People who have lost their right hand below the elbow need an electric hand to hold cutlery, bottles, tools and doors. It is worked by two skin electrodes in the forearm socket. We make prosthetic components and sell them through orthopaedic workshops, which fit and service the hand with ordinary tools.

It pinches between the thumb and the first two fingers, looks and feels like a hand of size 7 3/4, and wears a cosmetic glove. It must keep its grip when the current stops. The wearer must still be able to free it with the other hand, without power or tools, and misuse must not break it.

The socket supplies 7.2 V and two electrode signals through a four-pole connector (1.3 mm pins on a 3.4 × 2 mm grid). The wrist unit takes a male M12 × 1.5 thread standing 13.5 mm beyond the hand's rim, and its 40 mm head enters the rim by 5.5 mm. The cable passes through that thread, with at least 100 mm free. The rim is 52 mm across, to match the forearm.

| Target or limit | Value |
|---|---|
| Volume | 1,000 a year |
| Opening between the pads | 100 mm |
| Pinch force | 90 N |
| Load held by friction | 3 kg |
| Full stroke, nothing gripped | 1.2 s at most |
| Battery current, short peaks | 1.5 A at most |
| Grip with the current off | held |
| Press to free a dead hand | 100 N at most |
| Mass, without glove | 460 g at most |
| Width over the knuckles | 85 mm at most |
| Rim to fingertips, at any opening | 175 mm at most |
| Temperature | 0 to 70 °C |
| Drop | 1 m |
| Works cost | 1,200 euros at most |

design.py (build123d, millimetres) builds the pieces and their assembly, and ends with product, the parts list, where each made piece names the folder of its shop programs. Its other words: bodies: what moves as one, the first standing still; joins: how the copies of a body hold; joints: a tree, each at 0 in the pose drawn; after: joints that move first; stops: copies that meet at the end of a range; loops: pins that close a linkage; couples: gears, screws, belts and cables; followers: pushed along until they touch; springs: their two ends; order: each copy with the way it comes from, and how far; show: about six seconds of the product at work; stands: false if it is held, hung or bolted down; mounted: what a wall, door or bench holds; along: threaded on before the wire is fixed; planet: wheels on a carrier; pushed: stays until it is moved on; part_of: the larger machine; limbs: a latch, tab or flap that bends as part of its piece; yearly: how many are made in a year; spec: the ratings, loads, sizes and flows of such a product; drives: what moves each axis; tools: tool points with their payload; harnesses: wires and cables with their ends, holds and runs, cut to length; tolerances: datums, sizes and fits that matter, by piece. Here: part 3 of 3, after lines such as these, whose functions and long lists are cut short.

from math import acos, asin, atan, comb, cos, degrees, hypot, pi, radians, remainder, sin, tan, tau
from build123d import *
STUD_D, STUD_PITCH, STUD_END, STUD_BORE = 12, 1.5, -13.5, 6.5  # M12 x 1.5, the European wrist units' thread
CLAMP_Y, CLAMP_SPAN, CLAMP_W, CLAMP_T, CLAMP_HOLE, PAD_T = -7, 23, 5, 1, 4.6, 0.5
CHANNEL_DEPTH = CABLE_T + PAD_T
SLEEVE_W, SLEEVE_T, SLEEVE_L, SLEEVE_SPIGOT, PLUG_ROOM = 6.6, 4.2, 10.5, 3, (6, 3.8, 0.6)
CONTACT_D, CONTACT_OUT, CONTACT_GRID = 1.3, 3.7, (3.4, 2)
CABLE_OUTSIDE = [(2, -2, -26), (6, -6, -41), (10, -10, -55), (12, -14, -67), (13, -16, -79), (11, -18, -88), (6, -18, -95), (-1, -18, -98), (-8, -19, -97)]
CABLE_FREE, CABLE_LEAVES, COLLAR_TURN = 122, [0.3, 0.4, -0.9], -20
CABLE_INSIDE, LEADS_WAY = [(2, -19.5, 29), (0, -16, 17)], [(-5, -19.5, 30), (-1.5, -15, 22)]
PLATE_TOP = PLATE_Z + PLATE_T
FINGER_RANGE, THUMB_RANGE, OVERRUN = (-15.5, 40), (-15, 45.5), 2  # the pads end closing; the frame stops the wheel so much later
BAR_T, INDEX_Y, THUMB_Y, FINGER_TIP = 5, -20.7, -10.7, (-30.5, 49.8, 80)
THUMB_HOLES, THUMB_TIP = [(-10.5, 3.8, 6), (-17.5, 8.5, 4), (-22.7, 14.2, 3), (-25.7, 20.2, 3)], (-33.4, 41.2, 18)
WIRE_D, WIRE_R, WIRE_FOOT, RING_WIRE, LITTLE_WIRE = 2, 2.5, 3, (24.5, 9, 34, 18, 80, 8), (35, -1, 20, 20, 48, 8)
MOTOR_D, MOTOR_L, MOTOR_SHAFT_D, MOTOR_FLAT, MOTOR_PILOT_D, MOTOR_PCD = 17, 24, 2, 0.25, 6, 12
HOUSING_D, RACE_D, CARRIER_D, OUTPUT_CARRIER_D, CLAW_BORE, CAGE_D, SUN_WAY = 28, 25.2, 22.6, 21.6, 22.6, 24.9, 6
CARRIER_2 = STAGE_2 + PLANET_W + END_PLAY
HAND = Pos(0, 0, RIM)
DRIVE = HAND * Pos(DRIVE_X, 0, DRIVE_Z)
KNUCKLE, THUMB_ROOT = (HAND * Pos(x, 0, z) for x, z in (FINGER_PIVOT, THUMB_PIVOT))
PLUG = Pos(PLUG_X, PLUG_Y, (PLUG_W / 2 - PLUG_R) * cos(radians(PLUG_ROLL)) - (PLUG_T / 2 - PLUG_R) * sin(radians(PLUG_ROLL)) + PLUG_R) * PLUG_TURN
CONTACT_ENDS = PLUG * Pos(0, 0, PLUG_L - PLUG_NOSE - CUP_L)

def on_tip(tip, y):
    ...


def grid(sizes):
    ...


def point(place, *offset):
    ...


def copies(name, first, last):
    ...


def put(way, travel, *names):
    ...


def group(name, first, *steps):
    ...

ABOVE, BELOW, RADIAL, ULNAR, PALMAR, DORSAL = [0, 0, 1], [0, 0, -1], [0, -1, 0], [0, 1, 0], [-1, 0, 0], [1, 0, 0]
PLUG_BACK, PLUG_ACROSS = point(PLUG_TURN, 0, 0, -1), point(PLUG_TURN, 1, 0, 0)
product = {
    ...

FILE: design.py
    # Rails: 7.2 V from the socket's battery by the wrist cable, 0.4 A running and 1 A for the moment of gripping, fused on the board, to the bridge U3 and on by the
    # motor leads; 3.3 V, 5 mA, from U1 for the controller U2, which reads both electrode lines of the wrist cable. The slide switch cuts both rails.
    "harnesses": [
        {"name": "Wrist cable", "after": "@plug",
         "ends": {"board": {"board": "Control board-1", "ref": "J1", "fitted_in_place": True, "after": "@board"},
                  "plug": {"on": "Plug contact-1", "by": "solder", "at": point(CONTACT_ENDS), "out": PLUG_BACK, "row": PLUG_ACROSS,
                           "pins": {str(pin): point(CONTACT_ENDS * place) for pin, place in zip((1, 3, 2, 4), grid(CONTACT_GRID))}}},
         "holds": {"clamp": {"by": "Clamp pad-1", "at": point(HAND, 0, CLAMP_Y, PLATE_TOP - (CHANNEL_DEPTH + PAD_T) / 2), "along": ULNAR, "row": DORSAL, "after": "Clamp screw-2"},
                   "collar": {"by": "Cable collar-1", "at": point(HAND, 0, 0, STUD_END), "along": CABLE_LEAVES, "row": point(Rot(0, 0, COLLAR_TURN), 1, 0, 0.2)},
                   "sleeve": {"by": "Plug sleeve-1", "at": point(PLUG, 0, 0, -SLEEVE_L / 2), "along": PLUG_BACK, "row": PLUG_ACROSS}},
         "runs": [{"via": ["board", 41, *[point(HAND, *p) for p in CABLE_INSIDE], "clamp", 29.5, "collar", CABLE_FREE, *[point(HAND, *p) for p in CABLE_OUTSIDE], "sleeve", 10.3, "plug"],
                   "cover": "bonded"}],
         "wires": [[net, f"board.{pin}", f"plug.{pin}", "AWG26 silicone grey", amps] for pin, (net, amps) in enumerate((("OPEN", 0.001), ("CLOSE", 0.001), ("GND", 0.5), ("VBAT", 0.5)), 1)]},
        {"name": "Motor leads", "after": "@board",
         "ends": {"board": {"board": "Control board-1", "ref": "J2"},
                  "motor": {"on": "Motor-1", "by": "lead", "at": point(DRIVE * Rot(0, 0, 15), 0, -MOTOR_D / 2, 2 - MOTOR_L), "out": RADIAL, "row": PALMAR, "pitch": 1.3}},
         "runs": [["board", 36, *[point(HAND, *p) for p in LEADS_WAY], "motor"]],
         "wires": [["MOTOR1", "board.1", "motor.1", "AWG28 silicone red", 0.5], ["MOTOR2", "board.2", "motor.2", "AWG28 silicone black", 0.5]]},
    ],
    "order": [
        group("first carrier", ["Planet carrier-1"], put(BELOW, 8, *copies("Planet pin", 1, 3)), put(ABOVE, 8, "Sun gear-1"), put(ABOVE, 10, "Shift cage-1")),
        group("claw carrier", ["Claw carrier-1"], put(BELOW, 8, *copies("Planet pin", 7, 9)), put(BELOW, 8, *copies("Shift planet gear", 1, 3))),
        group("lock cam", ["Lock cam-1"], put(ABOVE, 8, "Sun gear-2")),
        group("second carrier", ["Planet carrier-2"], put(BELOW, 8, *copies("Planet pin", 4, 6)), put(ABOVE, 8, "Output sun gear-1")),
        group("output carrier", ["Output carrier-1"], put(BELOW, 10, *copies("Output pin", 1, 3))),
        *[group(f"output planet {k}", [f"Output planet gear-{k}"], put(ABOVE, 8, f"Planet bush-{k}")) for k in (1, 2, 3)],
        group("coupler", ["Coupler-1"], put(RADIAL, 8, *copies("Coupler bush", 1, 2))),
        group("pinion", ["Bevel pinion-1"], put(BELOW, 15, "Bearing inner ring-1", "Bearing outer ring-1")),
        group("motor", ["Motor-1", "Motor shaft-1"], put(ABOVE, 8, "Motor pinion-1"), put(ABOVE, 8, "Motor flange-1"), put(ABOVE, 10, *copies("Motor screw", 1, 2))),
        # Every planet goes onto its pin in view; shift stage and back lock are tried in their open housing before it is screwed to the head
        group("lock unit", ["Lock housing-1"], put(ABOVE, 20, "@first carrier"), put(BELOW, 10, *copies("Planet gear", 1, 3)), put(BELOW, 10, "@motor"), put(ABOVE, 20, "Shift ring-1"),
              put(ABOVE, 20, *copies("Lock roller", 1, 6)), put(ABOVE, 20, *copies("Lock spring", 1, 3)), put(ABOVE, 20, "@claw carrier"), put(ABOVE, 20, "@lock cam"),
              put(ABOVE, 20, *copies("Lock roller", 7, 12)), put(ABOVE, 20, *copies("Lock spring", 4, 6))),
        group("drive", ["Drive head-1"], put(ABOVE, 8, "Nose bush-1"), put(BELOW, 35, "@pinion"), put(BELOW, 20, "@output carrier"), put(BELOW, 20, "Ring gear-1"),
              put(BELOW, 20, *[f"@output planet {k}" for k in (1, 2, 3)]), put(BELOW, 20, "@second carrier"), put(BELOW, 20, *copies("Planet gear", 4, 6)), put(BELOW, 10, "Thrust plate-1"),
              put(DORSAL, 15, "Clutch pawl-1"), put(BELOW, 20, "Pawl pin-1"), put(BELOW, 15, "@lock unit"), put(BELOW, 35, *copies("Housing screw", 1, 2))),
        group("finger group", ["Finger hub-1"], put(ULNAR, 55, *copies("Wheel dowel", 1, 2)), put(ULNAR, 50, "Middle finger bar-1"), put(ULNAR, 45, "Bevel wheel-1"),
              put(ULNAR, 55, *copies("Wheel screw", 1, 2)), put(ULNAR, 35, "Ulnar shim-1"), put(RADIAL, 20, "Radial shim-1")),
        group("thumb", ["Thumb bar-1"], put(RADIAL, 10, "Thumb bush-1"), put(ULNAR, 15, "Thumb bush-2"), put(DORSAL, 20, "@coupler"), put(ULNAR, 15, "Coupler pin-2")),
        group("radial half", ["Radial frame-1"], put(ULNAR, 25, "Radial hub bush-1")),
        group("clamp", ["Cable clamp-1"], put(BELOW, 5, "Clamp pad-1")),
        group("plug", ["Plug body-1"], put(PLUG_BACK, 20, *copies("Plug contact", 1, 4)), put(PLUG_BACK, 10, "Plug sleeve-1")),
        group("board", ["Control board-1"], put(RADIAL, 10, "Slide switch body-1", "Slide switch lever-1")),
        group("mechanism", ["Ulnar frame-1"], put(RADIAL, 30, "Ulnar hub bush-1", *copies("Dowel", 1, 2)), put(RADIAL, 50, "@finger group"), put(RADIAL, 55, "@drive"), put(PALMAR, 30, "@thumb"),
              put(RADIAL, 15, "Coupler pin-1"), put(RADIAL, 30, "@radial half"), put(RADIAL, 35, *copies("Frame screw", 1, 4), "Thumb axle-1"), put(PALMAR, 12, *copies("E-clip", 1, 2)),
              put(PALMAR, 25, "Pawl spring-1"), put(PALMAR, 15, "Clutch screw-1"), put(RADIAL, 10, "Index finger bar-1"), put(RADIAL, 10, "Washer-1"), put(RADIAL, 12, "Bar screw-1"),
              *[put(point(Rot(wire[1], 0, 0), 0, 0, 1), 12, name) for name, wire in (("Ring finger wire-1", RING_WIRE), ("Little finger wire-1", LITTLE_WIRE))],
              *[put(point(Rot(0, -tip[2], 0), 0, 0, 1), 12, name) for name, tip in (("Finger cap-1", FINGER_TIP), ("Finger cap-2", FINGER_TIP), ("Thumb cap-1", THUMB_TIP))]),
        {"put": ["Base plate-1"]}, put(ABOVE, 30, "Stud-1"), put(BELOW, 10, "Cable collar-1"), put(PALMAR, 20, "@plug"), put(ABOVE, 10, "@clamp"), put(ABOVE, 10, *copies("Clamp screw", 1, 2)),
        put(ABOVE, 15, "@mechanism"), put(BELOW, 35, *copies("Plate screw", 1, 4)), put(RADIAL, 15, "@board"), put(RADIAL, 15, "Board cover-1"),
        put(RADIAL, 15, *copies("Cover screw", 1, 2)), put(ABOVE, 150, "Soft shell-1"), put(BELOW, 30, "Wrist ring-1"),  # the shell is worked on like a glove
    ],
    "show": [{"move": {"fingers": FINGER_RANGE[0]}, "seconds": 1}, {"move": {"fingers": FINGER_RANGE[1]}, "seconds": 1.6},
             {"move": {"fingers": FINGER_RANGE[0]}, "seconds": 1.6}, {"move": {"fingers": 0}, "seconds": 1.4}],
    "tolerances": {"Drive head": {"features": [{"at": [-HOUSING_D / 2, 0, CARRIER_2], "size": "H7"}]}},
    "spec": {"grams": 460, "volts": 7.2, "celsius": [0, 70], "use": "worn, held", "drop_mm": 1000, "mates": [["Stud-1", "M12x1.5"]],
             "loads": [{"joint": "fingers", "newton_metres": 11.1},
                       {"on": "Index finger bar-1", "newtons": 90, "way": [0.7, 0, 0.7], "at": point(KNUCKLE * on_tip(FINGER_TIP, INDEX_Y))},
                       {"on": "Thumb bar-1", "newtons": 90, "way": [-0.7, 0, -0.7], "at": point(THUMB_ROOT * on_tip(THUMB_TIP, THUMB_Y))}]},
}
